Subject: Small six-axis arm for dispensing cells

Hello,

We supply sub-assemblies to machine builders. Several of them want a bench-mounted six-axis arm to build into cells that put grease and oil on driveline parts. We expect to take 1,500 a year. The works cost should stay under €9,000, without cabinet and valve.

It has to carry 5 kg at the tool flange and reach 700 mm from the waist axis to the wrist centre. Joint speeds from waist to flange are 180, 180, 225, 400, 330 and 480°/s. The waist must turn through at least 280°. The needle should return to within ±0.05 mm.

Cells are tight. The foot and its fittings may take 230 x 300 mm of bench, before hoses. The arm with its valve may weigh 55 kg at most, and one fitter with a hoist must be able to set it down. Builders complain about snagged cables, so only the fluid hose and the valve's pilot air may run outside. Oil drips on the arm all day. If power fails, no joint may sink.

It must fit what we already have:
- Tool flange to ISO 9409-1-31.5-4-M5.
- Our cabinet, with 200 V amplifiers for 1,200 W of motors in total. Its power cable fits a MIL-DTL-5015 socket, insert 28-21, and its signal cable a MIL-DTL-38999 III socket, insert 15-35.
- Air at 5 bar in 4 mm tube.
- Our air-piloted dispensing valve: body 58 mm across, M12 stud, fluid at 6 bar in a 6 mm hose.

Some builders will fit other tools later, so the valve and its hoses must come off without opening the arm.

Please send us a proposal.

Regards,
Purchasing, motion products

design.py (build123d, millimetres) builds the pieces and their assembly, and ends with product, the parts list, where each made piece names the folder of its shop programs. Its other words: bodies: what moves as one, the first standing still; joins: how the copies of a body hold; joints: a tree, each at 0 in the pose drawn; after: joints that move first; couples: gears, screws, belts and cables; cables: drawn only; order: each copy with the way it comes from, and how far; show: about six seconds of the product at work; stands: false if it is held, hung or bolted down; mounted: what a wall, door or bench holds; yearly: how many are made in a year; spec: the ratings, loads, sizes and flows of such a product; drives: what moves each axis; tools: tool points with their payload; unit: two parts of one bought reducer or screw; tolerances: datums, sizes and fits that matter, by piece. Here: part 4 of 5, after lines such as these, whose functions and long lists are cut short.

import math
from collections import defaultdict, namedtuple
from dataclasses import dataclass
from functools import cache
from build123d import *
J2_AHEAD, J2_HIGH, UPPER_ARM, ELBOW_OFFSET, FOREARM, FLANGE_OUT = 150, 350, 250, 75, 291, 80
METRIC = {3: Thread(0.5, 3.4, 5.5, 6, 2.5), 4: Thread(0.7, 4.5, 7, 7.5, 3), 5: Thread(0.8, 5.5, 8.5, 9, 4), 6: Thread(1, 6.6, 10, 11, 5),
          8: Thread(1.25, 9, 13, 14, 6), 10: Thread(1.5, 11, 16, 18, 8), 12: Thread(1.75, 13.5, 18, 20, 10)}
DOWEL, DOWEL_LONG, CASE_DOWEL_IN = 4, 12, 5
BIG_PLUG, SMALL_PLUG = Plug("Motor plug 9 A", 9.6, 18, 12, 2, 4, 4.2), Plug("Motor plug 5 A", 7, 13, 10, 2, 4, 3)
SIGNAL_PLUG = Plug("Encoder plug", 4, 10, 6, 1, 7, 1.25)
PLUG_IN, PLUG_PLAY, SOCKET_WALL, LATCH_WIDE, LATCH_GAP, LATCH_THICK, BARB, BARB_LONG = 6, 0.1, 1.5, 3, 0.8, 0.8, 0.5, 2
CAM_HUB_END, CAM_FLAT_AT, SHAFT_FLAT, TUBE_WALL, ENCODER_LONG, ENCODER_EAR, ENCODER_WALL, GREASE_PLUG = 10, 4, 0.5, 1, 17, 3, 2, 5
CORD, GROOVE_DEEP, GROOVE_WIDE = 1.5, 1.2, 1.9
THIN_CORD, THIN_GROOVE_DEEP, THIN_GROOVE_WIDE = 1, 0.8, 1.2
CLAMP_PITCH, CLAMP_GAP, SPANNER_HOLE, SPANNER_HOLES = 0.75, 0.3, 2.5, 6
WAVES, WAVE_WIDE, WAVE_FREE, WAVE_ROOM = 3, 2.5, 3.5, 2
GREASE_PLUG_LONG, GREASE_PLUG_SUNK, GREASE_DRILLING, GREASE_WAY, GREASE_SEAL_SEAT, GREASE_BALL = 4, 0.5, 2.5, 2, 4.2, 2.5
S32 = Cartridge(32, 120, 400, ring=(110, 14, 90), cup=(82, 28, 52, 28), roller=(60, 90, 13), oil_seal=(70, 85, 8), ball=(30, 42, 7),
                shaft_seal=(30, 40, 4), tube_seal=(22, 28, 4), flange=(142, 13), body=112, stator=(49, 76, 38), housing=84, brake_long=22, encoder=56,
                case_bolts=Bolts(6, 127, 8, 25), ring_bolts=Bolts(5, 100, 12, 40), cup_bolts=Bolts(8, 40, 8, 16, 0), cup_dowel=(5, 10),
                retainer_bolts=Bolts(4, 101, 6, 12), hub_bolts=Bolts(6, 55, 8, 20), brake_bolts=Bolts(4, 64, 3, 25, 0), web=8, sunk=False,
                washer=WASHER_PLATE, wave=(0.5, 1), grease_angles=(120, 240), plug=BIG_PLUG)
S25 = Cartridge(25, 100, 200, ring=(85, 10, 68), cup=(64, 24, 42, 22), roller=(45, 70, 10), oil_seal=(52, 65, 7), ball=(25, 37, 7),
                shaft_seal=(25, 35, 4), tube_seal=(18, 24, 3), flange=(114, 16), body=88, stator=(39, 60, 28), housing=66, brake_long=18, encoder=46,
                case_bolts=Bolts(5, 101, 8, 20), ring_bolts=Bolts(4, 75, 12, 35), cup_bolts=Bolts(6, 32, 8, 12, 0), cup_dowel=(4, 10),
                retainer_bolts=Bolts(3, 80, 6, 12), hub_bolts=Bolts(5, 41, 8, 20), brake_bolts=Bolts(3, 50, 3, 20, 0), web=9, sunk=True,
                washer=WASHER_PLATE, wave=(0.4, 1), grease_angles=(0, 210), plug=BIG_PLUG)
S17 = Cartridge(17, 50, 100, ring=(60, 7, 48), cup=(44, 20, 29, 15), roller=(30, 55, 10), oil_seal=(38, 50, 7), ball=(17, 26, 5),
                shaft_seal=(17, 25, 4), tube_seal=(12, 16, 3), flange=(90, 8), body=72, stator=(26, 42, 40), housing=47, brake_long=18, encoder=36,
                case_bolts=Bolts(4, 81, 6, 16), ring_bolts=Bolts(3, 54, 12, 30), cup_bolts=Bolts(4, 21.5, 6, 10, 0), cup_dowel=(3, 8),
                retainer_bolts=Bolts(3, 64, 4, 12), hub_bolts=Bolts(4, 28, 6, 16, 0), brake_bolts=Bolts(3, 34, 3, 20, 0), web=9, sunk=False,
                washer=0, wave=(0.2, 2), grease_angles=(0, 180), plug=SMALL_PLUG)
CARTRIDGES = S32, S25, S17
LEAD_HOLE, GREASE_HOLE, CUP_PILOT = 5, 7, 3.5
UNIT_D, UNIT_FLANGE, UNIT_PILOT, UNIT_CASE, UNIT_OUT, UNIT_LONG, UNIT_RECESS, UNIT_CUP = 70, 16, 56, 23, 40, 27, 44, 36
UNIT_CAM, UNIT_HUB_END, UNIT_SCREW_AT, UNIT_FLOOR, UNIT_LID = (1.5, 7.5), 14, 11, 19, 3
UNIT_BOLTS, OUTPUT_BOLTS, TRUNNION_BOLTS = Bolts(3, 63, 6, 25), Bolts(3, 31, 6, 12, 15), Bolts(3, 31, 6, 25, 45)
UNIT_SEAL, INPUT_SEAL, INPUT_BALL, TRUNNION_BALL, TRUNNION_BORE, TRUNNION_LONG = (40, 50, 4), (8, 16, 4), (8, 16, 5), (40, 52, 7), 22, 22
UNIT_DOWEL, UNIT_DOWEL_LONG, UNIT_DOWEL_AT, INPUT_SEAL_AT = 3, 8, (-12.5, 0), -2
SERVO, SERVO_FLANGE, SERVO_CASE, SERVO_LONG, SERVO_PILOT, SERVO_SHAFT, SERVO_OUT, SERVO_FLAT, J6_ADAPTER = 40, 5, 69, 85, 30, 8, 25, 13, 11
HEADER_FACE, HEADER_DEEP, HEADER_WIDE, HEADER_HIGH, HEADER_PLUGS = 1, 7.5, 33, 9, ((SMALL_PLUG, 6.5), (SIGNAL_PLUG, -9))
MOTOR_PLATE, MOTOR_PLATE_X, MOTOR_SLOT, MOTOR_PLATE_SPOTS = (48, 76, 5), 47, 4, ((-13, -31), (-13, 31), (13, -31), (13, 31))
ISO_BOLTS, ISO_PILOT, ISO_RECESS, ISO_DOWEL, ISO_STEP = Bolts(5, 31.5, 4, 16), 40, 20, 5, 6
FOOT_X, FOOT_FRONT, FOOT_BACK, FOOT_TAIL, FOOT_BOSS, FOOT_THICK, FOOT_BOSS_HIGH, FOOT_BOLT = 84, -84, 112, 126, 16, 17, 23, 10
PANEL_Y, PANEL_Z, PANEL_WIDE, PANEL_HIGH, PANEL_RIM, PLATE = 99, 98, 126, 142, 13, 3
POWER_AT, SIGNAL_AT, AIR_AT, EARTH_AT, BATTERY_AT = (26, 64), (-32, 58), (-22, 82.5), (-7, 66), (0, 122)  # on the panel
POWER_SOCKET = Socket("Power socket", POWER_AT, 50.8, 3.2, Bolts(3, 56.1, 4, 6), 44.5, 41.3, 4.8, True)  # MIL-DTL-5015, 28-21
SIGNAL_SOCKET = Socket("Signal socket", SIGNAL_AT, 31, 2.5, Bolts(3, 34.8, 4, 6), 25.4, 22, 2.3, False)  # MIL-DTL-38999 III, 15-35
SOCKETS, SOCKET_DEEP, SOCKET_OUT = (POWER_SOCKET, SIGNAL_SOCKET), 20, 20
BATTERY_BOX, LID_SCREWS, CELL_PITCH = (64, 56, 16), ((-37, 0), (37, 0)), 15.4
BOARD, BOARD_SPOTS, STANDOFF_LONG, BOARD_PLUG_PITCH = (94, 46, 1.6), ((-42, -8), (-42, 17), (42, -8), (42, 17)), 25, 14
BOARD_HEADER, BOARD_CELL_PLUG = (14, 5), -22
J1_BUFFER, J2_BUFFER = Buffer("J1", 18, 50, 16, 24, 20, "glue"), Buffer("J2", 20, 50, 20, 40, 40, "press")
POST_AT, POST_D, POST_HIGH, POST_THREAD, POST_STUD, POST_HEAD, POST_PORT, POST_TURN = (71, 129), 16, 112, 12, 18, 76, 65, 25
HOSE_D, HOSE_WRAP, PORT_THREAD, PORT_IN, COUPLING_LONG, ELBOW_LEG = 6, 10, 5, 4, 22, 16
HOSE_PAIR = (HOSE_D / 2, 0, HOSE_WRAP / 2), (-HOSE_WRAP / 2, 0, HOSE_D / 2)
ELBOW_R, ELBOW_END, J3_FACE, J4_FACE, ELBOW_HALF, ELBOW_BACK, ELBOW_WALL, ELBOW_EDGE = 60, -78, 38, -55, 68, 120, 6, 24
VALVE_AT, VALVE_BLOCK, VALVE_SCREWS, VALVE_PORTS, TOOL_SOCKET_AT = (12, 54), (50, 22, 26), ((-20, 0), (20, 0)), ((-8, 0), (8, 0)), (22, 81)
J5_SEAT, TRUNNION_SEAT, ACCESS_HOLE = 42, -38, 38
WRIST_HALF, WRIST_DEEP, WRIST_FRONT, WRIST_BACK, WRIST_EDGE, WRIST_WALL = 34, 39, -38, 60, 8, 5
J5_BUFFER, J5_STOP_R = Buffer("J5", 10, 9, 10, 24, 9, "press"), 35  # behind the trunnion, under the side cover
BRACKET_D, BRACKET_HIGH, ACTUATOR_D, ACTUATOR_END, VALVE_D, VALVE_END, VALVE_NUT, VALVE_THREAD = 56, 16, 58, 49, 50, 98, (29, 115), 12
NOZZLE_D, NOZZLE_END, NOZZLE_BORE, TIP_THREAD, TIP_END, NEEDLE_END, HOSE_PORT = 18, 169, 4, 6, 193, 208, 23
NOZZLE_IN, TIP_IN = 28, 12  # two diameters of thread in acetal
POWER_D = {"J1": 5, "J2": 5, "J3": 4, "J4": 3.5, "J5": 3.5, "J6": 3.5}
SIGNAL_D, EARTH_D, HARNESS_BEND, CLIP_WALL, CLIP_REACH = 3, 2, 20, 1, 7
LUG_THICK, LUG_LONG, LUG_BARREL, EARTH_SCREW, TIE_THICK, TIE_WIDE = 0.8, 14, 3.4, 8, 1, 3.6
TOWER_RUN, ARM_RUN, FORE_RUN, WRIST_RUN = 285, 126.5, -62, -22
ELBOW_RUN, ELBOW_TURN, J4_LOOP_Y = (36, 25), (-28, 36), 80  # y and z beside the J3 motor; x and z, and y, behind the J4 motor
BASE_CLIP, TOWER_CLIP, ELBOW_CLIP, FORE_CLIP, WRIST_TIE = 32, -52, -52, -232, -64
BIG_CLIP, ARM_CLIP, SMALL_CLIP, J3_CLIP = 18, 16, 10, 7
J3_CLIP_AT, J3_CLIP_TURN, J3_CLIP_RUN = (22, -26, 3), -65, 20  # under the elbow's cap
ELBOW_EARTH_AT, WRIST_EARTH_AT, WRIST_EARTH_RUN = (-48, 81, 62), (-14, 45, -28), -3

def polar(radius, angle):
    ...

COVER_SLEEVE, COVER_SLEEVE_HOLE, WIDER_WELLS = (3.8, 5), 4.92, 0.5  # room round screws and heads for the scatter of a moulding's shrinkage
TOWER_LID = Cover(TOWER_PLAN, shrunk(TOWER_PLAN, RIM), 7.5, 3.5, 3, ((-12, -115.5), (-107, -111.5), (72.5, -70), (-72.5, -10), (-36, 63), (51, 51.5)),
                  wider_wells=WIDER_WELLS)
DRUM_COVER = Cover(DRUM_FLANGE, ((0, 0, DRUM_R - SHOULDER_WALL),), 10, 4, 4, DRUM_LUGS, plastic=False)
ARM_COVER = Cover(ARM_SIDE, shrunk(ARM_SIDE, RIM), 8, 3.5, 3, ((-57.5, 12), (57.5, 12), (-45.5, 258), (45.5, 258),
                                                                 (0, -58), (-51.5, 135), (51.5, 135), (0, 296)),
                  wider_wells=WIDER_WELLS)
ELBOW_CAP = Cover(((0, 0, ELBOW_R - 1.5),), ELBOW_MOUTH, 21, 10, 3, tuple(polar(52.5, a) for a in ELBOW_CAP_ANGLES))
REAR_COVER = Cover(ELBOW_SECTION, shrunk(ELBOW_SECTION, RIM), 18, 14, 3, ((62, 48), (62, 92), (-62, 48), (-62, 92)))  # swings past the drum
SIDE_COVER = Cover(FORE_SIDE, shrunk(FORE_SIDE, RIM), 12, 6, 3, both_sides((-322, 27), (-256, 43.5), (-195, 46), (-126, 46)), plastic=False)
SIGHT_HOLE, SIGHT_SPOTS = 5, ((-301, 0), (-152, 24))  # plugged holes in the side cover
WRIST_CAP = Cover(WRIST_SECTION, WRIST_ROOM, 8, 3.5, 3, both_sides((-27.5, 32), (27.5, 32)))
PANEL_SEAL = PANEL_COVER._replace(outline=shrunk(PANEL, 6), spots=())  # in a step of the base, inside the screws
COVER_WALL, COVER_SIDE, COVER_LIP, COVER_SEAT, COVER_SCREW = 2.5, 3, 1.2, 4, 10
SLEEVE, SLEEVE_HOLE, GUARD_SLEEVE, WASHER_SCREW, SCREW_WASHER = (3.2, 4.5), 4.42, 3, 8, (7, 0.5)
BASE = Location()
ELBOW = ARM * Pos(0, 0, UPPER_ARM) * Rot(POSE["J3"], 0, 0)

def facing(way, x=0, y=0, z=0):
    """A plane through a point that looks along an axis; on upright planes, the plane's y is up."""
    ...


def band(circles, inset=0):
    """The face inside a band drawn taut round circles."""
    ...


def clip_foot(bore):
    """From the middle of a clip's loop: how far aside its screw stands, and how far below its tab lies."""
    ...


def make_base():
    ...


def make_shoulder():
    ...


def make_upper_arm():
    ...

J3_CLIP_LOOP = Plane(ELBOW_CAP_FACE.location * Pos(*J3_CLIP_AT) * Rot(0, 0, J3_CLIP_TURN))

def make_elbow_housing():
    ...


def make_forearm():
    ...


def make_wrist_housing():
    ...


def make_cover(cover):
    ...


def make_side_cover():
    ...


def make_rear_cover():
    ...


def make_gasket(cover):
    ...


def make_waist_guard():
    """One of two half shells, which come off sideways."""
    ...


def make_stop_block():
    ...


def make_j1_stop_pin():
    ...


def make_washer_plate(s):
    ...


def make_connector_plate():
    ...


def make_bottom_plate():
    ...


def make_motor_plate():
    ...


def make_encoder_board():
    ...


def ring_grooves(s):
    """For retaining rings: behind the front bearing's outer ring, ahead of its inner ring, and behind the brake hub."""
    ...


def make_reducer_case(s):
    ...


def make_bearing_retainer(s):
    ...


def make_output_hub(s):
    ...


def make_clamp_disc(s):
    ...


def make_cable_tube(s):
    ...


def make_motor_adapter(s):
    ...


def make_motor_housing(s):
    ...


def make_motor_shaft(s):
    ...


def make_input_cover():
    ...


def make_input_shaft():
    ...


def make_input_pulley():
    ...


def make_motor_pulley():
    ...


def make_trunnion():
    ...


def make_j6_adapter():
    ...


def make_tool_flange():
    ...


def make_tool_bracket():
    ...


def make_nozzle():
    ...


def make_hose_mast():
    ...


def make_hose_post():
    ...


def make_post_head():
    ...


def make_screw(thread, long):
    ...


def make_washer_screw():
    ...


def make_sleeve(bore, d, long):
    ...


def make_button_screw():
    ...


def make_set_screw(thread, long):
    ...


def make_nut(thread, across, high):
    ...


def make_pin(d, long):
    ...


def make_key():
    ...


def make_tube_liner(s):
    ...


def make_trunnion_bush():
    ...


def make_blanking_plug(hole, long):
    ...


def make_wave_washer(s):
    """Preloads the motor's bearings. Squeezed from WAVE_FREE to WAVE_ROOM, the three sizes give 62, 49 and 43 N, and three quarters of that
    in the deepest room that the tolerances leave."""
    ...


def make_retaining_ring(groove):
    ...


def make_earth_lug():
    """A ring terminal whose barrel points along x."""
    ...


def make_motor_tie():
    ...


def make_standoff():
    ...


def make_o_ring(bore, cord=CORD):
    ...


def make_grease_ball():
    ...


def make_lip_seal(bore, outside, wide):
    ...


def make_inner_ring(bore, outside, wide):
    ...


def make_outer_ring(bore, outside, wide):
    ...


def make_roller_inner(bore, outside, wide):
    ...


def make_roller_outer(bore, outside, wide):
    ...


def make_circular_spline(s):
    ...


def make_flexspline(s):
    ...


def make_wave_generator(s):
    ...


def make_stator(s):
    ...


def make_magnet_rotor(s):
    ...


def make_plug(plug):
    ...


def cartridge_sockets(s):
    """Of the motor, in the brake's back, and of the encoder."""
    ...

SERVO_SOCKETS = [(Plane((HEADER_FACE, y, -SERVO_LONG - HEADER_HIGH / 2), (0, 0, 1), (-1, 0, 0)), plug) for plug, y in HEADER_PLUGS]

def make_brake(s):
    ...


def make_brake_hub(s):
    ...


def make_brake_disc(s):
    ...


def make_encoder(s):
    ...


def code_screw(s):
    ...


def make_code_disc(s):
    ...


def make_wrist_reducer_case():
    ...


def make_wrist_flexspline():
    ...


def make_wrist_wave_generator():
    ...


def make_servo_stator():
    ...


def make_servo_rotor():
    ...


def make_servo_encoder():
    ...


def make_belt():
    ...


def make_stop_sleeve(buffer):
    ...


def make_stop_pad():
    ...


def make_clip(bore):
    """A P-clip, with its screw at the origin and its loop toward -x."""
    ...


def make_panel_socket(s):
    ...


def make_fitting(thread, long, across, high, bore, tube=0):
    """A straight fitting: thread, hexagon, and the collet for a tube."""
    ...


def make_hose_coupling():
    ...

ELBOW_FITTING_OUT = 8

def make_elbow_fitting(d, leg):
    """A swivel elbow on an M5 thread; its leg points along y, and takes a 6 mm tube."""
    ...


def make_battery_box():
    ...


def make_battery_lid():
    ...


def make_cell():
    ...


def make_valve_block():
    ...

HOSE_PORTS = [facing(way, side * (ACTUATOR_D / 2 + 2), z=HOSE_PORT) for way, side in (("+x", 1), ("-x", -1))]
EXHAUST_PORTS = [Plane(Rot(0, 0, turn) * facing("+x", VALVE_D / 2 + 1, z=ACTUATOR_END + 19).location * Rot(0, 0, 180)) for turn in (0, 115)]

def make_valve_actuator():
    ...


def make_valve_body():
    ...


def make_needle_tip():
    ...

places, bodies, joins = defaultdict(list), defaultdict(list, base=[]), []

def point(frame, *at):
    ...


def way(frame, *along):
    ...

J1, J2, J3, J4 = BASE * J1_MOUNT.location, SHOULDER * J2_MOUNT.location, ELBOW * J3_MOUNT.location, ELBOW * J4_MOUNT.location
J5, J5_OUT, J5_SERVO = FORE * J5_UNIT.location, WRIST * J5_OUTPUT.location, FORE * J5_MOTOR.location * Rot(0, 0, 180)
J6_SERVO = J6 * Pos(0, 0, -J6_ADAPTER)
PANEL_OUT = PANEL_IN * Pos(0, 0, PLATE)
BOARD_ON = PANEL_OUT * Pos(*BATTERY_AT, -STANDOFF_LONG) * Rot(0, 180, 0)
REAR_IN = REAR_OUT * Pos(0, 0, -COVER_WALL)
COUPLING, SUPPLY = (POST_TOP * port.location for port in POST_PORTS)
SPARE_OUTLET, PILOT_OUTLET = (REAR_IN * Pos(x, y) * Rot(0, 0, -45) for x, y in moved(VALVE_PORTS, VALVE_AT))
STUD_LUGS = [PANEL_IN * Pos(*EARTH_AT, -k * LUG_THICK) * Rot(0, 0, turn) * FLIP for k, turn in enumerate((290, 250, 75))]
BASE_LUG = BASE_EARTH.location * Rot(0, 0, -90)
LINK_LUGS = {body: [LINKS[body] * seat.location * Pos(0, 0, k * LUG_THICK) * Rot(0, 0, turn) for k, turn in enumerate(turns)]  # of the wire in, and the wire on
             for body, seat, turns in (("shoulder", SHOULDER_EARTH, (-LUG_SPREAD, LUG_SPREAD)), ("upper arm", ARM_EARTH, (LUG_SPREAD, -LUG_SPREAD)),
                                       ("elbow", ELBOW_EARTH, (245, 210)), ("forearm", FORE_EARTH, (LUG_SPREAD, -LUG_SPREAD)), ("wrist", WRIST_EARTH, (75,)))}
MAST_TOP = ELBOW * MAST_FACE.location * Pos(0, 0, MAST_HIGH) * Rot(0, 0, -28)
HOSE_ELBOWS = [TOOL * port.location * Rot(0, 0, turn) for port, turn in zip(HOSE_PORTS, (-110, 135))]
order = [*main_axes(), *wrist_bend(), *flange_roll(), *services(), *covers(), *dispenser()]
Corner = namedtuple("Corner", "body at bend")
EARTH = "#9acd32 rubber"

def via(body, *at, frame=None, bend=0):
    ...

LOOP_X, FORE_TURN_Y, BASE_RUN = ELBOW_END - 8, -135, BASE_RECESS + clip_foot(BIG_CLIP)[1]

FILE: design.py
TRUNK = [  # the middle of the bundle; it twists on each axis, inside the cable tube
    via("base", 0, 50, BASE_RUN), via("base", 0, 0, BASE_RUN),
    via("shoulder", 0, 0, TOWER_RUN), via("shoulder", 0, -80, TOWER_RUN), via("shoulder", -104, -106, 335), via("shoulder", -104, -J2_AHEAD, J2_HIGH),
    via("upper arm", ARM_RUN, 0, 0), via("upper arm", ARM_RUN, 0, UPPER_ARM),
    via("elbow", LOOP_X, 0, 0), via("elbow", LOOP_X, *ELBOW_RUN), via("elbow", ELBOW_TURN[0], *ELBOW_RUN),
    via("elbow", ELBOW_TURN[0], J4_LOOP_Y, ELBOW_TURN[1]), via("elbow", 0, J4_LOOP_Y, ELBOW_OFFSET),
    via("forearm", 0, FORE_TURN_Y, 0), via("forearm", FORE_RUN, FORE_TURN_Y, 0), via("forearm", FORE_RUN, FORE_CLIP - 15, 0),
]


def along_trunk(radius, angle, last):
    """The corners of one lead that keeps its place in the bundle, up to the trunk's corner of that number."""
    x, z = polar(radius, angle)
    at = TRUNK[0].at + Vector(x, 0, z)
    run = [TRUNK[0]._replace(at=at)]
    for k in range(1, last + 1):
        middle = TRUNK[k].at
        before = (middle - TRUNK[k - 1].at).normalized()
        after = (TRUNK[k + 1].at - middle).normalized() if k + 1 < len(TRUNK) else before
        aside = at - middle - before * (at - middle).dot(before)
        at += before * ((middle - at).dot(before + after) / before.dot(before + after))
        inward = after - before * after.dot(before)
        run.append(Corner(TRUNK[k].body, at, HARNESS_BEND - aside.dot(inward.normalized()) if k < last else 0))
    return run


def lead(d, finish, *run):
    """A cable through corners, each rounded to its bend, or to a little over three diameters."""
    tag = lambda body, at, heading: [body, [round(v, 2) for v in at], [round(v, 4) for v in heading]]
    legs = [(b.at - a.at).normalized() for a, b in zip(run, run[1:])]
    through = [tag(run[0].body, run[0].at, legs[0])]
    for corner, before, after in zip(run[1:], legs, legs[1:]):
        half, bend = math.radians(before.get_angle(after)) / 2, corner.bend or 3.2 * d
        reach = max(bend * math.tan(half), 2)
        through.append(tag(corner.body, corner.at - before * reach, before))
        if half > 0.5:
            through.append(tag(corner.body, corner.at + (after - before).normalized() * bend * (1 / math.cos(half) - 1), (before + after).normalized()))
        through.append(tag(corner.body, corner.at + after * reach, after))
    return {"d": d, "finish": finish, "through": through + [tag(run[-1].body, run[-1].at, legs[-1])]}


def into_plug(body, frame, socket, free):
    """The last corner, so far from the socket's face, and the end of a lead."""
    face, plug = socket
    return [via(body, 0, 0, out, frame=frame * face.location) for out in (free, plug.long)]


def into_lug(body, at):
    return [via(body, LUG_LONG + out, 0, LUG_BARREL / 2, frame=at) for out in (3.5 * EARTH_D, 0)]


def off_bundle(body, lug, a, b):
    """The corner at which an earth wire leaves its run from a to b, where the lug points, and its end in the lug."""
    end = into_lug(body, lug)[-1]
    along, aim = (b.at - a.at).normalized(), Vector(way(lug, 1, 0, 0))
    across = along - aim * along.dot(aim)
    return [Corner(body, a.at + along * ((end.at - a.at).dot(across) / along.dot(across)), 3.6 * EARTH_D), end]


def earth_chain(start):
    """One wire from each link's earth screw to the next. Each passes a clip or a tie between a joint and its lug, so that no lug takes the twist."""
    to_wrist = [via("forearm", FORE_RUN - 4, -FOREARM - 2, 0), *(via("wrist", -(SERVO + EARTH_D) / 2, y, WRIST_EARTH_RUN) for y in (-3, WRIST_BACK))]
    spans = ((along_trunk(7.1, 158, 3), 0), (along_trunk(6.8, 202, 7), 2), (along_trunk(6.1, 180, 11), 6),  # each run, and the leg on which its wire joins it
             (along_trunk(3.7, 48, 15), 11), (along_trunk(3.7, 132, 15) + to_wrist, 14))
    wires, before = [], None
    for (body, lugs), (run, first) in zip(LINK_LUGS.items(), spans):
        head = off_bundle(*before, *run[first:first + 2])[::-1] if before else dropped(start, run[0])
        wires.append(lead(EARTH_D, EARTH, *head, *run[first + 1:-1], *off_bundle(body, lugs[0], *run[-2:])))
        before = body, lugs[-1]
    return wires


def dropped(start, corner):
    """A lead from the panel goes down to its place in the bundle."""
    return [*start, corner._replace(at=Vector(corner.at.X, start[-1].at.Y, corner.at.Z))]


def harness():
    drop_y, socket_back = 64, PANEL_Y + PLATE - SOCKET_DEEP

    def from_panel(spot, dx, dz, back=socket_back):
        return [via("base", dx - spot[0], back, spot[1] + dz), via("base", dx - spot[0], drop_y, spot[1] + dz)]

    def from_board(k):
        x = (k - 2.5) * BOARD_PLUG_PITCH
        return [via("base", x, 1 - BOARD[1] / 2, BOARD[2] + 1.6, frame=BOARD_ON), via("base", x, -BOARD[1] / 2 - 14, BOARD[2] + 1.6, frame=BOARD_ON)]

    def bundled(start, radius, angle, last):
        run = along_trunk(radius, angle, last)
        return dropped(start, run[0]) + run[1:]

    def ends(body, frame, s, behind):
        return [into_plug(body, frame, socket, socket[0].origin.Z - behind) for socket in cartridge_sockets(s)]

    def to_j3(socket, aside, free):
        loop = ELBOW * J3_CLIP_LOOP.location
        return [*(via("elbow", aside, side * J3_CLIP_RUN, 0, frame=loop) for side in (-1, 1)), *into_plug("elbow", J3, socket, free)]

    def to_j5(socket):
        return [via("forearm", WRIST_RUN, socket[0].origin.Y, -MOTOR_PLATE_X, frame=J5_SERVO), *into_plug("forearm", J5_SERVO, socket, HEADER_FACE - WRIST_RUN)]

    def to_j6(socket):
        z = socket[0].origin.Y
        beside = math.copysign(2.2, z)
        return [via("forearm", FORE_RUN, -FOREARM, beside), via("wrist", WRIST_RUN, -3, z), *into_plug("wrist", J6_SERVO, socket, HEADER_FACE - WRIST_RUN)]

    j3_power, j3_signal = cartridge_sockets(S25)
    tails = {"J1": ends("base", J1, S32, -153), "J2": ends("shoulder", J2, S32, -160),
             "J3": [to_j3(j3_power, (J3_CLIP - POWER_D["J3"]) / 2, 21), to_j3(j3_signal, (SIGNAL_D - J3_CLIP) / 2, 17)],
             "J4": ends("elbow", J4, S17, J4_FACE - J4_LOOP_Y), "J5": [to_j5(socket) for socket in SERVO_SOCKETS], "J6": [to_j6(socket) for socket in SERVO_SOCKETS]}
    tails["J4"][1].insert(0, via("elbow", ELBOW_TURN[0], J4_LOOP_Y, ELBOW_OFFSET - 9))  # round the clip
    slots = {"J2": ((6.5, 0), (6.1, 180), 4), "J3": ((5.4, 45), (5.6, 270), 8), "J4": ((5.4, 225), (5.6, 90), 11),
             "J5": ((2.2, 0), (2.5, 90), 13), "J6": ((2.2, 180), (2.5, 270), 15)}
    cables = []
    for k, (joint, (power_end, signal_end)) in enumerate(tails.items()):
        power, signal = from_panel(POWER_AT, *polar(12, 80 + 60 * k)), from_board(k)
        if joint in slots:
            power_slot, signal_slot, last = slots[joint]
            power, signal = bundled(power, *power_slot, last), bundled(signal, *signal_slot, last)
        else:
            power, signal = ([*start, via("base", start[-1].at.X, start[-1].at.Y, power_end[0].at.Z)] for start in (power, signal))
        cables += [lead(POWER_D[joint], "orange rubber", *power, *power_end), lead(SIGNAL_D, "green rubber", *signal, *signal_end)]
    for body, frame, s in (("base", J1, S32), ("shoulder", J2, S32), ("elbow", J3, S25), ("elbow", J4, S17)):
        cables.append(lead(SIGNAL_D, "orange rubber", *(via(body, *spot, z, frame=frame) for spot, z in (
            (s.power_at, s.brake_back + PLUG_IN), (s.power_at, s.brake_back + PLUG_IN + 4), (s.lead_at, s.housing_back), (s.lead_at, s.stator_at)))))
    rear = lambda spot, z: via("elbow", *spot, z, frame=REAR_IN)
    board = lambda x, y, z: via("base", x, y, z, frame=BOARD_ON)
    panel = lambda spot, z: via("base", *spot, z, frame=PANEL_OUT)
    deep = VALVE_BLOCK[2]

    def from_lug(lug, z):
        corner, end = into_lug("base", lug)
        return [end, corner, via("base", corner.at.X, PANEL_Y + PLATE + z, corner.at.Z)]

    return cables + [
        lead(4, "blue plastic", *bundled(from_panel(AIR_AT, 0, 0, socket_back + 8), 5.4, 135, 11), rear(VALVE_AT, -deep - 14), rear(VALVE_AT, -deep)),
        lead(4, "grey rubber", *bundled(from_panel(SIGNAL_AT, 0, -6), 5.4, 315, 11), rear(TOOL_SOCKET_AT, -deep - 10), rear(TOOL_SOCKET_AT, COVER_WALL - 12)),
        lead(4, "grey rubber", rear((TOOL_SOCKET_AT[0], TOOL_SOCKET_AT[1] - 6), -7), rear((TOOL_SOCKET_AT[0], VALVE_AT[1] + VALVE_BLOCK[1] / 2), -7)),
        lead(5, "grey rubber", panel(SIGNAL_AT, -SOCKET_DEEP), panel(SIGNAL_AT, -50), board(*BOARD_HEADER, 50 - STANDOFF_LONG), board(*BOARD_HEADER, BOARD[2])),
        *(lead(1.5, colour, board(BOARD_CELL_PLUG + dx, BATTERY_BOX[1] / 2 - 1, BATTERY_BOX[2] - STANDOFF_LONG),
               board(BOARD_CELL_PLUG + dx, BATTERY_BOX[1] / 2 - 1, BOARD[2] + 1), board(BOARD_CELL_PLUG + dx, BOARD[1] / 2 - 2, BOARD[2] + 1))
          for dx, colour in ((1, "red rubber"), (-1, "black rubber"))),
        lead(EARTH_D, EARTH, panel(POWER_AT, -SOCKET_DEEP), panel(POWER_AT, -28), *from_lug(STUD_LUGS[0], -28)[::-1]),
        lead(EARTH_D, EARTH, *from_lug(STUD_LUGS[1], -30), *from_lug(BASE_LUG, -30)[::-1]),
        *earth_chain(from_lug(STUD_LUGS[2], drop_y - PANEL_Y - PLATE)),
    ]


def heading(a, b, c):
    return ((b.at - a.at).normalized() + (c.at - b.at).normalized()).normalized()


def hose_stations():
    """Where the two hoses run together, from the mast's clip on: frames with z along them and x from the pilot tube to the supply hose."""
    aside, high = clip_foot(BIG_CLIP)
    run = [via("elbow", -aside, 0, high, frame=MAST_TOP), via("elbow", -64, -142, 291), via("elbow", -76, -228, 300), via("elbow", -75, -286, 298),
           via("elbow", -59, -343, 258), via("elbow", -48, -365, 205), via("flange", -25, 81, -107), via("flange", -13, 78, -57), via("flange", 3, 70, -23)]
    headings = [Vector(way(MAST_TOP, 0, -1, 0)), *map(heading, run, run[1:], run[2:])]
    return [(c.body, Plane(c.at, along.cross(Axis.X.direction).cross(along), along).location) for c, along in zip(run, headings)]


def hose(d, finish, aside, outlet, before, after, elbow):
    """From a fitting's mouth, which looks along its z, over the mast to an elbow on the dispenser."""
    stations = hose_stations()
    run = [via(before[0].body, 0, 0, 0, frame=outlet), *before, *(via(body, aside, 0, 0, frame=at) for body, at in stations), *after,
           via("flange", 0, ELBOW_LEG, ELBOW_FITTING_OUT, frame=elbow)]
    headings = [way(outlet, 0, 0, 1), *map(heading, run, run[1:], run[2:]), way(elbow, 0, -1, 0)]
    headings[1 + len(before):-1 - len(after)] = [way(at, 0, 0, 1) for _, at in stations]
    return {"d": d, "finish": finish, "through": [[c.body, list(c.at), list(along)] for c, along in zip(run, headings)]}


def hose_tie(body, at):
    """A thin band round both hoses."""
    loop = band(HOSE_PAIR, -TIE_THICK / 2).outer_wire()
    return {"d": TIE_THICK, "finish": "#5a2028 plastic", "through": [[body, point(at, *(loop @ (k / 10))), way(at, *(loop % (k / 10)))] for k in range(11)]}


def process_hoses():
    """The red supply hose comes from the post, and the pilot air tube from a valve in the elbow housing."""
    # Both are 6 across; the red one is drawn as thick as its spiral wrap
    # It has 1150 from the post to the mast's clip, which are never more than 890 apart.
    slack = [via("base", 128, 172, 173), via("base", 128, 243, 177), via("base", 113, 346, 223), via("base", 94, 425, 309),
             via("elbow", 103, 450, 50), via("elbow", 60, 390, 135), via("elbow", 15, 274, 207), via("elbow", -10, 128, 258)]
    pilot = [via("elbow", -58, 143, 76), via("elbow", -76, 120, 80), via("elbow", -76, 60, 94), via("elbow", -64, 22, 132),
             via("elbow", -42, 12, 165), via("elbow", -41, 12, 200), via("elbow", -40, 12, 252)]
    return [hose(HOSE_WRAP, "#d4553f rubber", HOSE_PAIR[0][0], COUPLING * Pos(0, 0, COUPLING_LONG), slack,
                 [via("flange", 6, 70, -23), via("flange", 20, 60, -3), via("flange", 36, 42, 8)], HOSE_ELBOWS[0]),
            hose(HOSE_D, "#8f9bb8 rubber", HOSE_PAIR[1][0], PILOT_OUTLET * facing("+y", 0, ELBOW_LEG, ELBOW_FITTING_OUT).location, pilot,
                 [via("flange", -4, 70, -25), via("flange", -12, 50, -6)], HOSE_ELBOWS[1]),
            *(hose_tie(*station) for station in hose_stations()[1:])]


# ---------------------------------------------------------------- Bill of pieces

YELLOW = "#e6b80f paint"


def thread(male, d, frame, z0, z1, spots=((0, 0),), pitch=None):
    return [{"male": male, "d": d, "pitch": pitch or METRIC[d].pitch, "from": point(frame, x, y, z0), "to": point(frame, x, y, z1)} for x, y in spots]


def bought(name, finish, material, grams, threads=()):
    return {"bought": name, "finish": finish, "material": material, "grams": grams} | ({"threads": threads} if threads else {})


def ball_bearing(number, grams, sizes):
    """Either ring of a sealed deep groove bearing."""
    return bought("ball bearing {}-2RS {}x{}x{}".format(number, *sizes), "steel", "steel", grams / 2)


def made_pieces():
    made = {name: ("aluminium A356", YELLOW) for name in ("Base", "Shoulder", "Upper arm", "Elbow housing", "Forearm", "Wrist housing")}
    made |= {name: ("aluminium A380", YELLOW) for name in ("Drum cover", "Side cover")}
    made |= {name: ("PC-ABS V0", "#e6b80f plastic") for name in ("Tower lid", "Arm cover", "Elbow cap", "Rear cover", "Wrist cap")}
    made |= {f"{name} gasket": ("foam", "black foam")
             for name in ("Tower lid", "Drum cover", "Arm cover", "Elbow cap", "Rear cover", "Side cover", "Wrist cap", "Connector plate")}
    for s in CARTRIDGES:
        made |= {f"Reducer case {s.size}": ("steel C45", YELLOW if s.sunk else "nickel steel"), f"Bearing retainer {s.size}": ("steel C45", "blackened steel"),
                 f"Output hub {s.size}": ("alloy steel 42CrMo4", "steel"), f"Clamp disc {s.size}": ("steel C45", "steel"),
                 f"Cable tube {s.size}": ("steel C45", "steel"), f"Motor shaft {s.size}": ("steel C45", "steel"),
                 f"Motor adapter {s.size}": ("aluminium 6061-T6", "aluminium"), f"Motor housing {s.size}": ("aluminium 6061-T6", "aluminium")}
    made |= {f"Washer plate {s.size}": ("steel C45", "blackened steel") for s in CARTRIDGES if s.washer}
    made |= {"Waist guard": ("PC-ABS V0", "black plastic"), "Stop block": ("steel C45", "blackened steel"), "Encoder board": ("FR4", "green plastic"),
             "Connector plate": ("steel DC01", "zinc steel"), "Bottom plate": ("steel DC01", "zinc steel"), "Motor plate": ("steel DC01", "zinc steel"),
             "Input cover": ("aluminium 6061-T6", "aluminium"), "Input shaft": ("steel C45", "steel"), "Trunnion": ("steel C45", "blackened steel"),
             "Input pulley": ("aluminium 6061-T6", "aluminium"), "Motor pulley": ("aluminium 6061-T6", "aluminium"),
             "J6 adapter": ("aluminium 6061-T6", "black anodised"), "Tool flange": ("steel C45", "blackened steel"),
             "Tool bracket": ("aluminium 6061-T6", "black anodised"), "Nozzle": ("acetal (POM)", "white plastic"),
             "Hose mast": ("alloy steel 42CrMo4", "nickel steel"), "Hose post": ("alloy steel 42CrMo4", "nickel steel"),
             "Post head": ("aluminium 6061-T6", "black anodised"), "J1 stop pin": ("structural steel S355", "blackened steel")}
    pieces = {name: {"folder": name.lower().replace(" ", "_"), "material": material, "finish": finish} for name, (material, finish) in made.items()}
    planned = {"Hose post": thread(True, POST_THREAD, BASE, -3.5, -POST_STUD) + thread(False, POST_THREAD, BASE, POST_HIGH, POST_HIGH - POST_STUD - 3),
               "Nozzle": thread(True, VALVE_THREAD, BASE, -3.5, -NOZZLE_IN) + thread(False, TIP_THREAD, Pos(0, 0, NOZZLE_END - VALVE_NUT[1]), 0, -TIP_IN - 2),
               "Post head": thread(True, POST_THREAD, BASE, -3.5, -POST_STUD), "Base": thread(False, POST_THREAD, BASE, FOOT_BOSS_HIGH, 0, [POST_AT])}
    for s in CARTRIDGES:
        planned |= {f"Output hub {s.size}": thread(True, s.roller[0], BASE, s.cup_end, s.roller_at, pitch=CLAMP_PITCH),
                    f"Clamp disc {s.size}": thread(False, s.roller[0], BASE, s.cup_end + CLAMP_GAP, s.roller_at, pitch=CLAMP_PITCH)}
    for name, threads in planned.items():
        pieces[name]["threads"] = threads
    return pieces

def cartridge_pieces():
    pieces = {"Grease ball": {"bought": f"BALL {GREASE_BALL}"}, "Grease O-ring": {"bought": f"ORING {GREASE_WAY}x{THIN_CORD}"}}
    for s, grams in zip(CARTRIDGES, ((460, 130, 300, 300, 620, 130, 560, 70), (215, 70, 135, 150, 290, 60, 340, 50), (70, 30, 50, 120, 210, 50, 250, 35))):
        n, (ring_g, cup_g, cam_g, roller_g, stator_g, rotor_g, brake_g, encoder_g) = s.size, grams
        gear = f"strain wave reducer set, cup type, size {n}, {s.ratio}:1, with a flatted H6 bore, dowel holes in the boss and a grease hole in the ring"
        motor = f"frameless AC servo motor 200 V {s.watts} W, {s.stator[1]} across"
        wave = f"bearing preload wave washer for bore {s.ball[1]}, {WAVES} waves, {s.wave[1]} x strip {s.wave[0]}, free height {WAVE_FREE}, fitted {WAVE_ROOM}"
        brake, encoder = f"spring-applied brake 24 V {s.watts / 200:g} N m, with splined hub", f"absolute optical encoder 5 V, hollow shaft {s.shaft_tail}"
        roller = "crossed roller bearing {}x{}x{}".format(*s.roller)
        ball = ball_bearing(*{32: (6806, 24), 25: (6805, 21), 17: (6803, 8)}[n], s.ball)
        for kind, groove in zip(("Bore", "Shaft", "Shaft"), ring_grooves(s)):
            pieces[f"{kind} ring {groove.seat}"] = bought(f"single-turn retaining ring, light series, for {kind.lower()} {groove.seat}", "steel", "spring steel",
                                                          round(groove.seat / 45, 1)) | {"flexible": True}
        pieces |= {
            f"Circular spline {n}": bought(gear, "steel", "steel", ring_g), f"Flexspline {n}": bought(gear, "steel", "steel", cup_g),
            f"Wave generator {n}": bought(gear, "steel", "steel", cam_g),
            f"Crossed roller bearing {n} inner": bought(roller, "steel", "steel", roller_g / 2), f"Crossed roller bearing {n} outer": bought(roller, "steel", "steel", roller_g / 2),
            f"Motor bearing {n} inner": ball, f"Motor bearing {n} outer": ball,
            f"Stator {s.watts} W": bought(motor, "copper", "steel", stator_g), f"Rotor {s.watts} W": bought(motor, "steel", "steel", rotor_g),
            f"Brake {n}": bought(brake, "blackened steel", "steel", brake_g, thread(False, 3, BASE, s.brake_back, s.brake_back + 7, s.encoder_bolts.spots)),
            f"Brake disc {n}": bought(brake, "steel", "steel", round(s.size ** 3 / 1000)), f"Brake hub {n}": bought(brake, "steel", "steel", brake_g // 35),
            f"Encoder {n}": bought(encoder, "#b3261e plastic", "PBT-GF30", encoder_g),
            f"Tube liner {n}": bought(f"nylon sleeve {s.tube - 2 * TUBE_WALL}, flared at one end", "white plastic", "PA6", round(s.tube / 7, 1)),
            f"Code disc {n}": bought(encoder, "steel", "steel", encoder_g // 5, thread(False, 3, code_screw(s).location, 0, -3)),
            f"Oil seal {n}": bought("rotary shaft seal {}x{}x{} NBR".format(*s.oil_seal), "black rubber", "rubber NBR", s.oil_seal[0] // 4),
            f"Shaft seal {n}": bought("rotary shaft seal {}x{}x{} NBR".format(*s.shaft_seal), "black rubber", "rubber NBR", 3),
            f"Tube seal {n}": bought("sealing ring G {}x{}x{} NBR".format(*s.tube_seal), "black rubber", "rubber NBR", 1.5),
            f"Wave washer {n}": bought(wave, "steel", "spring steel", round(s.ball[1] * math.prod(s.wave) / 17.5, 1)) | {"flexible": True},
            f"Cup dowel {n}": {"bought": "ISO2338 {}x{}".format(*s.cup_dowel)},
            f"Case O-ring {n}": {"bought": f"ORING {s.ring[0] - 1}x{CORD}"},  # stretched, so that it clings to the rigid ring
            f"Retainer O-ring {n}": {"bought": f"ORING {s.roller[1]}x{CORD}"},
            f"Adapter O-ring {n}": {"bought": f"ORING {s.ring[2] - 3}x{CORD}"}}
    return pieces


def other_bought_pieces():
    unit, servo = "strain wave reducer unit with crossed roller bearing, size 14, 50:1", "AC servo motor 200 V 50 W, 40 square, with 24 V brake 0.32 N m and absolute encoder"
    cells, valve = "panel battery box for 4 AA cells, with lid and contacts", "air-piloted dispensing valve, 6 bar"
    trunnion_ball, input_ball = ball_bearing(6808, 32, TRUNNION_BALL), ball_bearing(688, 4, INPUT_BALL)
    male = lambda d, long, pitch=None: thread(True, d, BASE, 0, -long, pitch=pitch)
    ports = lambda planes: [t for plane in planes for t in thread(False, 5, plane.location, 0, -6)]
    pieces = {name: {"bought": name.replace("Set screw", "ISO4026").replace("Screw", "ISO4762")} for name in places if name.startswith(("Screw", "Set screw"))}
    pieces |= {f"Cable clip {bore}": bought(f"cushioned P-clip {bore}", "zinc steel", "steel", grams)
               for bore, grams in ((BIG_CLIP, 6), (ARM_CLIP, 6), (SMALL_CLIP, 6), (J3_CLIP, 3.5))}
    return pieces | {
        "Wrist reducer case": bought(unit, "blackened steel", "steel", 340),
        "Wrist flexspline": bought(unit, "steel", "steel", 110, thread(False, 3, BASE, UNIT_LONG, UNIT_LONG - 7, OUTPUT_BOLTS._replace(count=12).spots)),
        "Wrist wave generator": bought(unit, "steel", "steel", 40, thread(False, 3, facing("+x", z=UNIT_SCREW_AT).location, SERVO_SHAFT / 2 + 5, SERVO_SHAFT / 2 - SHAFT_FLAT)),
        "Wrist oil seal": bought("rotary shaft seal 40x50x4 NBR", "black rubber", "rubber NBR", 4), "Wrist O-ring": {"bought": f"ORING 50x{CORD}"},
        "Input seal": bought("rotary shaft seal 8x16x4 NBR", "black rubber", "rubber NBR", 1),
        "Servo stator": bought(servo, "black paint", "aluminium", 410), "Servo rotor": bought(servo, "steel", "steel", 80),
        "Servo encoder": bought(servo, "#b3261e plastic", "PBT-GF30", 40),
        "Input bearing inner": input_ball, "Input bearing outer": input_ball,
        "Trunnion bearing inner": trunnion_ball, "Trunnion bearing outer": trunnion_ball,
        "Trunnion bush": bought("nylon cable bush 22", "white plastic", "PA6", 1.5), "Key": bought("parallel key DIN 6885 A 2x2x6", "steel", "steel", 0.2),
        "Access plug": bought("rubber blanking plug 38", "black rubber", "rubber NBR", 4), "Grease cap": bought("rubber blanking plug 7", "#e6b80f rubber", "rubber NBR", 0.3),
        "Belt": bought("toothed belt HTD 312-3M-6", "black rubber", "rubber CR", 5),
        BIG_PLUG.name: bought("latched plug, 8 ways at 4.2, crimp contacts, 600 V 9 A", "white plastic", "PA6 V0", 4),
        SMALL_PLUG.name: bought("latched plug, 8 ways at 3, crimp contacts, 600 V 5 A", "black plastic", "PA6 V0", 2),
        SIGNAL_PLUG.name: bought("latched plug, 7 ways at 1.25, crimp contacts, 50 V 1 A", "white plastic", "PA6 V0", 0.6),
        "Earth lug": bought("toothed crimp ring terminal M4", "zinc steel", "brass", 0.8),
        "Motor tie": bought("cable tie 3.6x200", "white plastic", "PA6", 0.7) | {"flexible": True},
        "Cover plug": bought("rubber blanking plug 5", "black rubber", "rubber NBR", 0.2),
        "Port plug": {"bought": f"ISO4026 M{GREASE_PLUG}x{GREASE_PLUG_LONG}"}, "Button screw": {"bought": "ISO7380 M4x10"},
        "Dowel": {"bought": "ISO2338 4x12"}, "Wrist dowel": {"bought": "ISO2338 3x8"}, "Flange dowel": {"bought": "ISO2338 5x12"},
        "Standoff": {"bought": "STANDOFF M3x25"}, "Earth stud": {"bought": "STUD M4x12"}, "Earth nut": {"bought": "ISO4032 M4"},
        "Inlet nut": {"bought": "ISO4035 M10x1"}, "Cell": {"bought": "CELL AA"},
        "Socket nut": bought("lock nut M12x1", "nickel brass", "brass", 2, thread(False, 12, BASE, 0, 3, pitch=1)),
        "J2 stop pin": bought("hardened dowel pin ISO 8734 20x90", "steel", "steel", 222),
        "J1 stop sleeve": bought("polyurethane buffer sleeve 16x24x20, 95 Shore A", "black rubber", "TPU", 6),
        "J2 stop sleeve": bought("polyurethane buffer sleeve 20x40x40, 95 Shore A", "black rubber", "TPU", 45),
        "J5 stop pin": {"bought": "ISO2338 10x18"}, "J5 stop sleeve": bought("polyurethane buffer sleeve 10x24x9, 95 Shore A", "black rubber", "TPU", 4),
        "Stop pad": bought("polyurethane buffer pad 11x16x20, 95 Shore A", "#d49a1e rubber", "TPU", 4.2),
        "Power socket": bought("keyed panel socket MIL-DTL-5015, shell 28, insert 28-21, 37 pins, 500 V 13 A", "nickel brass", "aluminium", 110),
        "Signal socket": bought("keyed panel socket MIL-DTL-38999 III, shell 15, insert 15-35, 37 female contacts, 50 V 3 A", "nickel brass", "aluminium", 35),
        "Tool socket": bought("keyed panel socket M12, 8 poles, 24 V 2 A", "nickel brass", "brass", 14, male(12, 12, 1)),
        "Air inlet": bought("bulkhead push-in fitting M10x1 for 4 mm tube", "nickel brass", "brass", 12, male(10, 12, 1)),
        "Air outlet": bought("compact swivel push-in elbow M5 for 6 mm tube", "black plastic", "PBT-GF30", 4, male(5, 4)),
        "Hose coupling": bought("push-in fitting M5 for 6 mm tube", "nickel brass", "brass", 14, male(PORT_THREAD, PORT_IN)),
        "Coupling O-ring": {"bought": f"ORING {PORT_THREAD}x{THIN_CORD}"},
        "Cover sleeve": bought("knurled compression sleeve for M3, 3.8x5x4", "brass", "brass", 0.28),
        "Guard sleeve": bought("knurled compression sleeve for M3, 3.2x4.5x3", "brass", "brass", 0.2),
        "Washer screw": bought("socket screw M3x8 with captive washer and nylon patch", "zinc steel", "steel", 0.9, male(3, WASHER_SCREW - SCREW_WASHER[1])),
        "Battery box": bought(cells, "black plastic", "ABS", 30), "Battery lid": bought(cells, "black plastic", "ABS", 10),
        "Valve block": bought("manifold with two solenoid valves 24 V 1 W", "aluminium", "aluminium", 80,
                              thread(False, 3, BASE, 0, -8, VALVE_SCREWS) + thread(False, 5, BASE, 0, -6, VALVE_PORTS)),
        "Dispenser actuator": bought(valve, "black anodised", "aluminium", 160, thread(True, VALVE_THREAD, BASE, BRACKET_HIGH, BRACKET_HIGH - 14) + ports(HOSE_PORTS)),
        "Dispenser body": bought(valve, "white plastic", "acetal (POM)", 140, thread(False, VALVE_THREAD, BASE, VALVE_NUT[1], VALVE_NUT[1] - NOZZLE_IN - 2) + ports(EXHAUST_PORTS)),
        "Hose elbow": bought("swivel push-in elbow M5 for 6 mm tube", "black plastic", "PBT-GF30", 8, male(5, 4)),
        "Brass elbow": bought("pilot air exhaust elbow M5", "brass", "brass", 14, male(5, 4)),
        "Needle tip": bought("tapered dispensing needle M6, bore 1.5", "black plastic", "PP", 2, thread(True, TIP_THREAD, BASE, NOZZLE_END, NOZZLE_END - TIP_IN)),
    }


def copies(piece, shape):
    return [where * shape for where in places[piece]]


if __name__ == "__main__":
    assembly = Compound(children=[
        *copies("Base", make_base()),  # Base
        *copies("Shoulder", make_shoulder()),  # Shoulder
        *copies("Upper arm", make_upper_arm()),  # Upper arm
        *copies("Elbow housing", make_elbow_housing()),  # Elbow housing
        *copies("Forearm", make_forearm()),  # Forearm
        *copies("Wrist housing", make_wrist_housing()),  # Wrist housing
        *copies("Waist guard", make_waist_guard()),  # Waist guard
        *copies("Rear cover", make_rear_cover()),  # Rear cover
        *copies("Connector plate", make_connector_plate()),  # Connector plate
        *copies("Tower lid", make_cover(TOWER_LID)),  # Tower lid
        *copies("Tower lid gasket", make_gasket(TOWER_LID)),  # Tower lid gasket
        *copies("Drum cover", make_cover(DRUM_COVER)),  # Drum cover
        *copies("Drum cover gasket", make_gasket(DRUM_COVER)),  # Drum cover gasket
        *copies("Arm cover", make_cover(ARM_COVER)),  # Arm cover
        *copies("Arm cover gasket", make_gasket(ARM_COVER)),  # Arm cover gasket
        *copies("Elbow cap", make_cover(ELBOW_CAP)),  # Elbow cap
        *copies("Elbow cap gasket", make_gasket(ELBOW_CAP)),  # Elbow cap gasket
        *copies("Side cover", make_side_cover()),  # Side cover
        *copies("Side cover gasket", make_gasket(SIDE_COVER)),  # Side cover gasket
        *copies("Wrist cap", make_cover(WRIST_CAP)),  # Wrist cap
        *copies("Wrist cap gasket", make_gasket(WRIST_CAP)),  # Wrist cap gasket
        *copies("Rear cover gasket", make_gasket(REAR_COVER)),  # Rear cover gasket
        *copies("Connector plate gasket", make_gasket(PANEL_SEAL)),  # Connector plate gasket
        *copies("Reducer case 32", make_reducer_case(S32)),  # Reducer case 32
        *copies("Bearing retainer 32", make_bearing_retainer(S32)),  # Bearing retainer 32
        *copies("Output hub 32", make_output_hub(S32)),  # Output hub 32
        *copies("Clamp disc 32", make_clamp_disc(S32)),  # Clamp disc 32
        *copies("Cable tube 32", make_cable_tube(S32)),  # Cable tube 32
        *copies("Motor adapter 32", make_motor_adapter(S32)),  # Motor adapter 32
        *copies("Motor housing 32", make_motor_housing(S32)),  # Motor housing 32
        *copies("Motor shaft 32", make_motor_shaft(S32)),  # Motor shaft 32
        *copies("Circular spline 32", make_circular_spline(S32)),  # Circular spline 32
        *copies("Flexspline 32", make_flexspline(S32)),  # Flexspline 32
        *copies("Wave generator 32", make_wave_generator(S32)),  # Wave generator 32
        *copies("Brake 32", make_brake(S32)),  # Brake 32
        *copies("Brake disc 32", make_brake_disc(S32)),  # Brake disc 32
        *copies("Brake hub 32", make_brake_hub(S32)),  # Brake hub 32
        *copies("Bore ring 42", make_retaining_ring(ring_grooves(S32)[0])),  # Bore ring 42
        *copies("Shaft ring 30", make_retaining_ring(ring_grooves(S32)[1])),  # Shaft ring 30
        *copies("Shaft ring 28", make_retaining_ring(ring_grooves(S32)[2])),  # Shaft ring 28
        *copies("Washer plate 32", make_washer_plate(S32)),  # Washer plate 32
        *copies("Encoder 32", make_encoder(S32)),  # Encoder 32
        *copies("Code disc 32", make_code_disc(S32)),  # Code disc 32
        *copies("Stator 400 W", make_stator(S32)),  # Stator 400 W
        *copies("Rotor 400 W", make_magnet_rotor(S32)),  # Rotor 400 W
        *copies("Crossed roller bearing 32 inner", make_roller_inner(*S32.roller)),  # Crossed roller bearing 32 inner
        *copies("Crossed roller bearing 32 outer", make_roller_outer(*S32.roller)),  # Crossed roller bearing 32 outer
        *copies("Motor bearing 32 inner", make_inner_ring(*S32.ball)),  # Motor bearing 32 inner
        *copies("Motor bearing 32 outer", make_outer_ring(*S32.ball)),  # Motor bearing 32 outer
        *copies("Oil seal 32", make_lip_seal(*S32.oil_seal)),  # Oil seal 32
        *copies("Shaft seal 32", make_lip_seal(*S32.shaft_seal)),  # Shaft seal 32
        *copies("Case O-ring 32", make_o_ring(S32.ring[0])),  # Case O-ring 32
        *copies("Retainer O-ring 32", make_o_ring(S32.roller[1])),  # Retainer O-ring 32
        *copies("Adapter O-ring 32", make_o_ring(S32.ring[2] - 2 * CORD)),  # Adapter O-ring 32
        *copies("Reducer case 25", make_reducer_case(S25)),  # Reducer case 25
        *copies("Bearing retainer 25", make_bearing_retainer(S25)),  # Bearing retainer 25
        *copies("Output hub 25", make_output_hub(S25)),  # Output hub 25
        *copies("Clamp disc 25", make_clamp_disc(S25)),  # Clamp disc 25
        *copies("Cable tube 25", make_cable_tube(S25)),  # Cable tube 25
        *copies("Motor adapter 25", make_motor_adapter(S25)),  # Motor adapter 25
        *copies("Motor housing 25", make_motor_housing(S25)),  # Motor housing 25
        *copies("Motor shaft 25", make_motor_shaft(S25)),  # Motor shaft 25
        *copies("Circular spline 25", make_circular_spline(S25)),  # Circular spline 25
        *copies("Flexspline 25", make_flexspline(S25)),  # Flexspline 25
        *copies("Wave generator 25", make_wave_generator(S25)),  # Wave generator 25
        *copies("Brake 25", make_brake(S25)),  # Brake 25
        *copies("Brake disc 25", make_brake_disc(S25)),  # Brake disc 25
        *copies("Brake hub 25", make_brake_hub(S25)),  # Brake hub 25
        *copies("Bore ring 37", make_retaining_ring(ring_grooves(S25)[0])),  # Bore ring 37
        *copies("Shaft ring 25", make_retaining_ring(ring_grooves(S25)[1])),  # Shaft ring 25
        *copies("Shaft ring 24", make_retaining_ring(ring_grooves(S25)[2])),  # Shaft ring 24
        *copies("Washer plate 25", make_washer_plate(S25)),  # Washer plate 25
        *copies("Encoder 25", make_encoder(S25)),  # Encoder 25
        *copies("Code disc 25", make_code_disc(S25)),  # Code disc 25
        *copies("Stator 200 W", make_stator(S25)),  # Stator 200 W
        *copies("Rotor 200 W", make_magnet_rotor(S25)),  # Rotor 200 W
        *copies("Crossed roller bearing 25 inner", make_roller_inner(*S25.roller)),  # Crossed roller bearing 25 inner
        *copies("Crossed roller bearing 25 outer", make_roller_outer(*S25.roller)),  # Crossed roller bearing 25 outer
        *copies("Motor bearing 25 inner", make_inner_ring(*S25.ball)),  # Motor bearing 25 inner
        *copies("Motor bearing 25 outer", make_outer_ring(*S25.ball)),  # Motor bearing 25 outer
        *copies("Oil seal 25", make_lip_seal(*S25.oil_seal)),  # Oil seal 25
        *copies("Shaft seal 25", make_lip_seal(*S25.shaft_seal)),  # Shaft seal 25
        *copies("Case O-ring 25", make_o_ring(S25.ring[0])),  # Case O-ring 25
        *copies("Retainer O-ring 25", make_o_ring(S25.roller[1])),  # Retainer O-ring 25
        *copies("Adapter O-ring 25", make_o_ring(S25.ring[2] - 2 * CORD)),  # Adapter O-ring 25
        *copies("Reducer case 17", make_reducer_case(S17)),  # Reducer case 17
        *copies("Bearing retainer 17", make_bearing_retainer(S17)),  # Bearing retainer 17
        *copies("Output hub 17", make_output_hub(S17)),  # Output hub 17
        *copies("Clamp disc 17", make_clamp_disc(S17)),  # Clamp disc 17
        *copies("Cable tube 17", make_cable_tube(S17)),  # Cable tube 17
        *copies("Motor adapter 17", make_motor_adapter(S17)),  # Motor adapter 17
        *copies("Motor housing 17", make_motor_housing(S17)),  # Motor housing 17
        *copies("Motor shaft 17", make_motor_shaft(S17)),  # Motor shaft 17
        *copies("Circular spline 17", make_circular_spline(S17)),  # Circular spline 17
        *copies("Flexspline 17", make_flexspline(S17)),  # Flexspline 17
        *copies("Wave generator 17", make_wave_generator(S17)),  # Wave generator 17
        *copies("Brake 17", make_brake(S17)),  # Brake 17
        *copies("Brake disc 17", make_brake_disc(S17)),  # Brake disc 17
        *copies("Brake hub 17", make_brake_hub(S17)),  # Brake hub 17
        *copies("Bore ring 26", make_retaining_ring(ring_grooves(S17)[0])),  # Bore ring 26
        *copies("Shaft ring 17", make_retaining_ring(ring_grooves(S17)[1])),  # Shaft ring 17
        *copies("Shaft ring 16", make_retaining_ring(ring_grooves(S17)[2])),  # Shaft ring 16
        *copies("Encoder 17", make_encoder(S17)),  # Encoder 17
        *copies("Code disc 17", make_code_disc(S17)),  # Code disc 17
        *copies("Stator 100 W", make_stator(S17)),  # Stator 100 W
        *copies("Rotor 100 W", make_magnet_rotor(S17)),  # Rotor 100 W
        *copies("Crossed roller bearing 17 inner", make_roller_inner(*S17.roller)),  # Crossed roller bearing 17 inner
        *copies("Crossed roller bearing 17 outer", make_roller_outer(*S17.roller)),  # Crossed roller bearing 17 outer
        *copies("Motor bearing 17 inner", make_inner_ring(*S17.ball)),  # Motor bearing 17 inner
        *copies("Motor bearing 17 outer", make_outer_ring(*S17.ball)),  # Motor bearing 17 outer
        *copies("Oil seal 17", make_lip_seal(*S17.oil_seal)),  # Oil seal 17
        *copies("Shaft seal 17", make_lip_seal(*S17.shaft_seal)),  # Shaft seal 17
        *copies("Case O-ring 17", make_o_ring(S17.ring[0])),  # Case O-ring 17
        *copies("Retainer O-ring 17", make_o_ring(S17.roller[1])),  # Retainer O-ring 17
        *copies("Adapter O-ring 17", make_o_ring(S17.ring[2] - 2 * CORD)),  # Adapter O-ring 17
        *copies("J1 stop pin", make_j1_stop_pin()),  # J1 stop pin
        *copies("J2 stop pin", make_pin(J2_BUFFER.pin, J2_BUFFER.sunk + J2_BUFFER.high)),  # J2 stop pin
        *copies("J1 stop sleeve", make_stop_sleeve(J1_BUFFER)),  # J1 stop sleeve
        *copies("J2 stop sleeve", make_stop_sleeve(J2_BUFFER)),  # J2 stop sleeve
        *copies("J5 stop pin", make_pin(J5_BUFFER.pin, J5_BUFFER.sunk + J5_BUFFER.high)),  # J5 stop pin
        *copies("J5 stop sleeve", make_stop_sleeve(J5_BUFFER)),  # J5 stop sleeve
        *copies("Stop pad", make_stop_pad()),  # Stop pad
        *copies("Tube seal 32", make_lip_seal(*S32.tube_seal)),  # Tube seal 32
        *copies("Wave washer 32", make_wave_washer(S32)),  # Wave washer 32
        *copies("Dowel", make_pin(DOWEL, DOWEL_LONG)),  # Dowel
        *copies("Wrist dowel", make_pin(UNIT_DOWEL, UNIT_DOWEL_LONG)),  # Wrist dowel
        *copies("Tube liner 32", make_tube_liner(S32)),  # Tube liner 32
        *copies("Motor plug 9 A", make_plug(BIG_PLUG)),  # Motor plug 9 A
        *copies("Motor plug 5 A", make_plug(SMALL_PLUG)),  # Motor plug 5 A
        *copies("Encoder plug", make_plug(SIGNAL_PLUG)),  # Encoder plug
        *copies("Earth lug", make_earth_lug()),  # Earth lug
        *copies("Motor tie", make_motor_tie()),  # Motor tie
        *copies("Port plug", make_set_screw(GREASE_PLUG, GREASE_PLUG_LONG)),  # Port plug
        *copies("Grease ball", make_grease_ball()),  # Grease ball
        *copies("Grease O-ring", make_o_ring(GREASE_WAY, THIN_CORD)),  # Grease O-ring
        *copies("Cup dowel 32", make_pin(*S32.cup_dowel)),  # Cup dowel 32
        *copies("Cup dowel 25", make_pin(*S25.cup_dowel)),  # Cup dowel 25
        *copies("Cup dowel 17", make_pin(*S17.cup_dowel)),  # Cup dowel 17
        *copies("Cover plug", make_blanking_plug(SIGHT_HOLE, COVER_WALL)),  # Cover plug
        *copies("Cable clip 18", make_clip(BIG_CLIP)),  # Cable clip 18
        *copies("Stop block", make_stop_block()),  # Stop block
        *copies("Grease cap", make_blanking_plug(GREASE_HOLE, 4)),  # Grease cap
        *copies("Tube seal 25", make_lip_seal(*S25.tube_seal)),  # Tube seal 25
        *copies("Wave washer 25", make_wave_washer(S25)),  # Wave washer 25
        *copies("Tube liner 25", make_tube_liner(S25)),  # Tube liner 25
        *copies("Tube seal 17", make_lip_seal(*S17.tube_seal)),  # Tube seal 17
        *copies("Wave washer 17", make_wave_washer(S17)),  # Wave washer 17
        *copies("Tube liner 17", make_tube_liner(S17)),  # Tube liner 17
        *copies("Access plug", make_blanking_plug(ACCESS_HOLE, 6)),  # Access plug
        *copies("Wrist reducer case", make_wrist_reducer_case()),  # Wrist reducer case
        *copies("Wrist flexspline", make_wrist_flexspline()),  # Wrist flexspline
        *copies("Wrist oil seal", make_lip_seal(*UNIT_SEAL)),  # Wrist oil seal
        *copies("Wrist O-ring", make_o_ring(50)),  # Wrist O-ring
        *copies("Input shaft", make_input_shaft()),  # Input shaft
        *copies("Wrist wave generator", make_wrist_wave_generator()),  # Wrist wave generator
        *copies("Input cover", make_input_cover()),  # Input cover
        *copies("Trunnion", make_trunnion()),  # Trunnion
        *copies("Servo stator", make_servo_stator()),  # Servo stator
        *copies("Servo rotor", make_servo_rotor()),  # Servo rotor
        *copies("Servo encoder", make_servo_encoder()),  # Servo encoder
        *copies("Trunnion bearing outer", make_outer_ring(*TRUNNION_BALL)),  # Trunnion bearing outer
        *copies("Trunnion bearing inner", make_inner_ring(*TRUNNION_BALL)),  # Trunnion bearing inner
        *copies("Trunnion bush", make_trunnion_bush()),  # Trunnion bush
        *copies("Input bearing outer", make_outer_ring(*INPUT_BALL)),  # Input bearing outer
        *copies("Input bearing inner", make_inner_ring(*INPUT_BALL)),  # Input bearing inner
        *copies("Key", make_key()),  # Key
        *copies("Input pulley", make_input_pulley()),  # Input pulley
        *copies("Motor plate", make_motor_plate()),  # Motor plate
        *copies("Motor pulley", make_motor_pulley()),  # Motor pulley
        *copies("Belt", make_belt()),  # Belt
        *copies("Cable clip 10", make_clip(SMALL_CLIP)),  # Cable clip 10
        *copies("J6 adapter", make_j6_adapter()),  # J6 adapter
        *copies("Tool flange", make_tool_flange()),  # Tool flange
        *copies("Input seal", make_lip_seal(*INPUT_SEAL)),  # Input seal
        *copies("Flange dowel", make_pin(ISO_DOWEL, DOWEL_LONG)),  # Flange dowel
        *copies("Standoff", make_standoff()),  # Standoff
        *copies("Earth stud", make_pin(4, 12)),  # Earth stud
        *copies("Earth nut", make_nut(4, 7, 3.2)),  # Earth nut
        *copies("Power socket", make_panel_socket(POWER_SOCKET)),  # Power socket
        *copies("Signal socket", make_panel_socket(SIGNAL_SOCKET)),  # Signal socket
        *copies("Air inlet", make_fitting(10, 12, 13, 14, 2.5, 4)),  # Air inlet
        *copies("Inlet nut", make_nut(10, 16, 5)),  # Inlet nut
        *copies("Battery box", make_battery_box()),  # Battery box
        *copies("Cell", make_cell()),  # Cell
        *copies("Battery lid", make_battery_lid()),  # Battery lid
        *copies("Encoder board", make_encoder_board()),  # Encoder board
        *copies("Bottom plate", make_bottom_plate()),  # Bottom plate
        *copies("Button screw", make_button_screw()),  # Button screw
        *copies("Valve block", make_valve_block()),  # Valve block
        *copies("Air outlet", make_elbow_fitting(10, ELBOW_LEG)),  # Air outlet
        *copies("Tool socket", make_fitting(12, 12, 15, 13, 3)),  # Tool socket
        *copies("Socket nut", make_nut(12, 15, 3)),  # Socket nut
        *copies("Cable clip 16", make_clip(ARM_CLIP)),  # Cable clip 16
        *copies("Cable clip 7", make_clip(J3_CLIP)),  # Cable clip 7
        *copies("Tool bracket", make_tool_bracket()),  # Tool bracket
        *copies("Dispenser actuator", make_valve_actuator()),  # Dispenser actuator
        *copies("Dispenser body", make_valve_body()),  # Dispenser body
        *copies("Hose elbow", make_elbow_fitting(15, ELBOW_LEG)),  # Hose elbow
        *copies("Brass elbow", make_elbow_fitting(12, 18)),  # Brass elbow
        *copies("Nozzle", make_nozzle()),  # Nozzle
        *copies("Needle tip", make_needle_tip()),  # Needle tip
        *copies("Hose mast", make_hose_mast()),  # Hose mast
        *copies("Hose post", make_hose_post()),  # Hose post
        *copies("Post head", make_post_head()),  # Post head
        *copies("Hose coupling", make_hose_coupling()),  # Hose coupling
        *copies("Coupling O-ring", make_o_ring(PORT_THREAD, THIN_CORD)),  # Coupling O-ring
        *copies("Cover sleeve", make_sleeve(*COVER_SLEEVE, COVER_SEAT)),  # Cover sleeve
        *copies("Guard sleeve", make_sleeve(*SLEEVE, GUARD_SLEEVE)),  # Guard sleeve
        *copies("Washer screw", make_washer_screw()),  # Washer screw
        *copies("Screw M3x6", make_screw(3, 6)),  # Screw M3x6
        *copies("Screw M3x8", make_screw(3, 8)),  # Screw M3x8
        *copies("Screw M3x10", make_screw(3, 10)),  # Screw M3x10
        *copies("Screw M3x12", make_screw(3, 12)),  # Screw M3x12
        *copies("Screw M3x20", make_screw(3, 20)),  # Screw M3x20
        *copies("Screw M3x25", make_screw(3, 25)),  # Screw M3x25
        *copies("Screw M3x30", make_screw(3, 30)),  # Screw M3x30
        *copies("Screw M4x6", make_screw(4, 6)),  # Screw M4x6
        *copies("Screw M4x8", make_screw(4, 8)),  # Screw M4x8
        *copies("Screw M4x10", make_screw(4, 10)),  # Screw M4x10
        *copies("Screw M4x12", make_screw(4, 12)),  # Screw M4x12
        *copies("Screw M4x16", make_screw(4, 16)),  # Screw M4x16
        *copies("Screw M4x25", make_screw(4, 25)),  # Screw M4x25
        *copies("Screw M4x35", make_screw(4, 35)),  # Screw M4x35
        *copies("Screw M5x16", make_screw(5, 16)),  # Screw M5x16
        *copies("Screw M5x20", make_screw(5, 20)),  # Screw M5x20
        *copies("Screw M5x40", make_screw(5, 40)),  # Screw M5x40
        *copies("Screw M6x12", make_screw(6, 12)),  # Screw M6x12
        *copies("Screw M6x20", make_screw(6, 20)),  # Screw M6x20
        *copies("Screw M6x25", make_screw(6, 25)),  # Screw M6x25
        *copies("Screw M8x16", make_screw(8, 16)),  # Screw M8x16
        *copies("Set screw M3x4", make_set_screw(3, 4)),  # Set screw M3x4
        *copies("Set screw M3x5", make_set_screw(3, 5)),  # Set screw M3x5
        *copies("Set screw M3x3", make_set_screw(3, 3)),  # Set screw M3x3
    ])
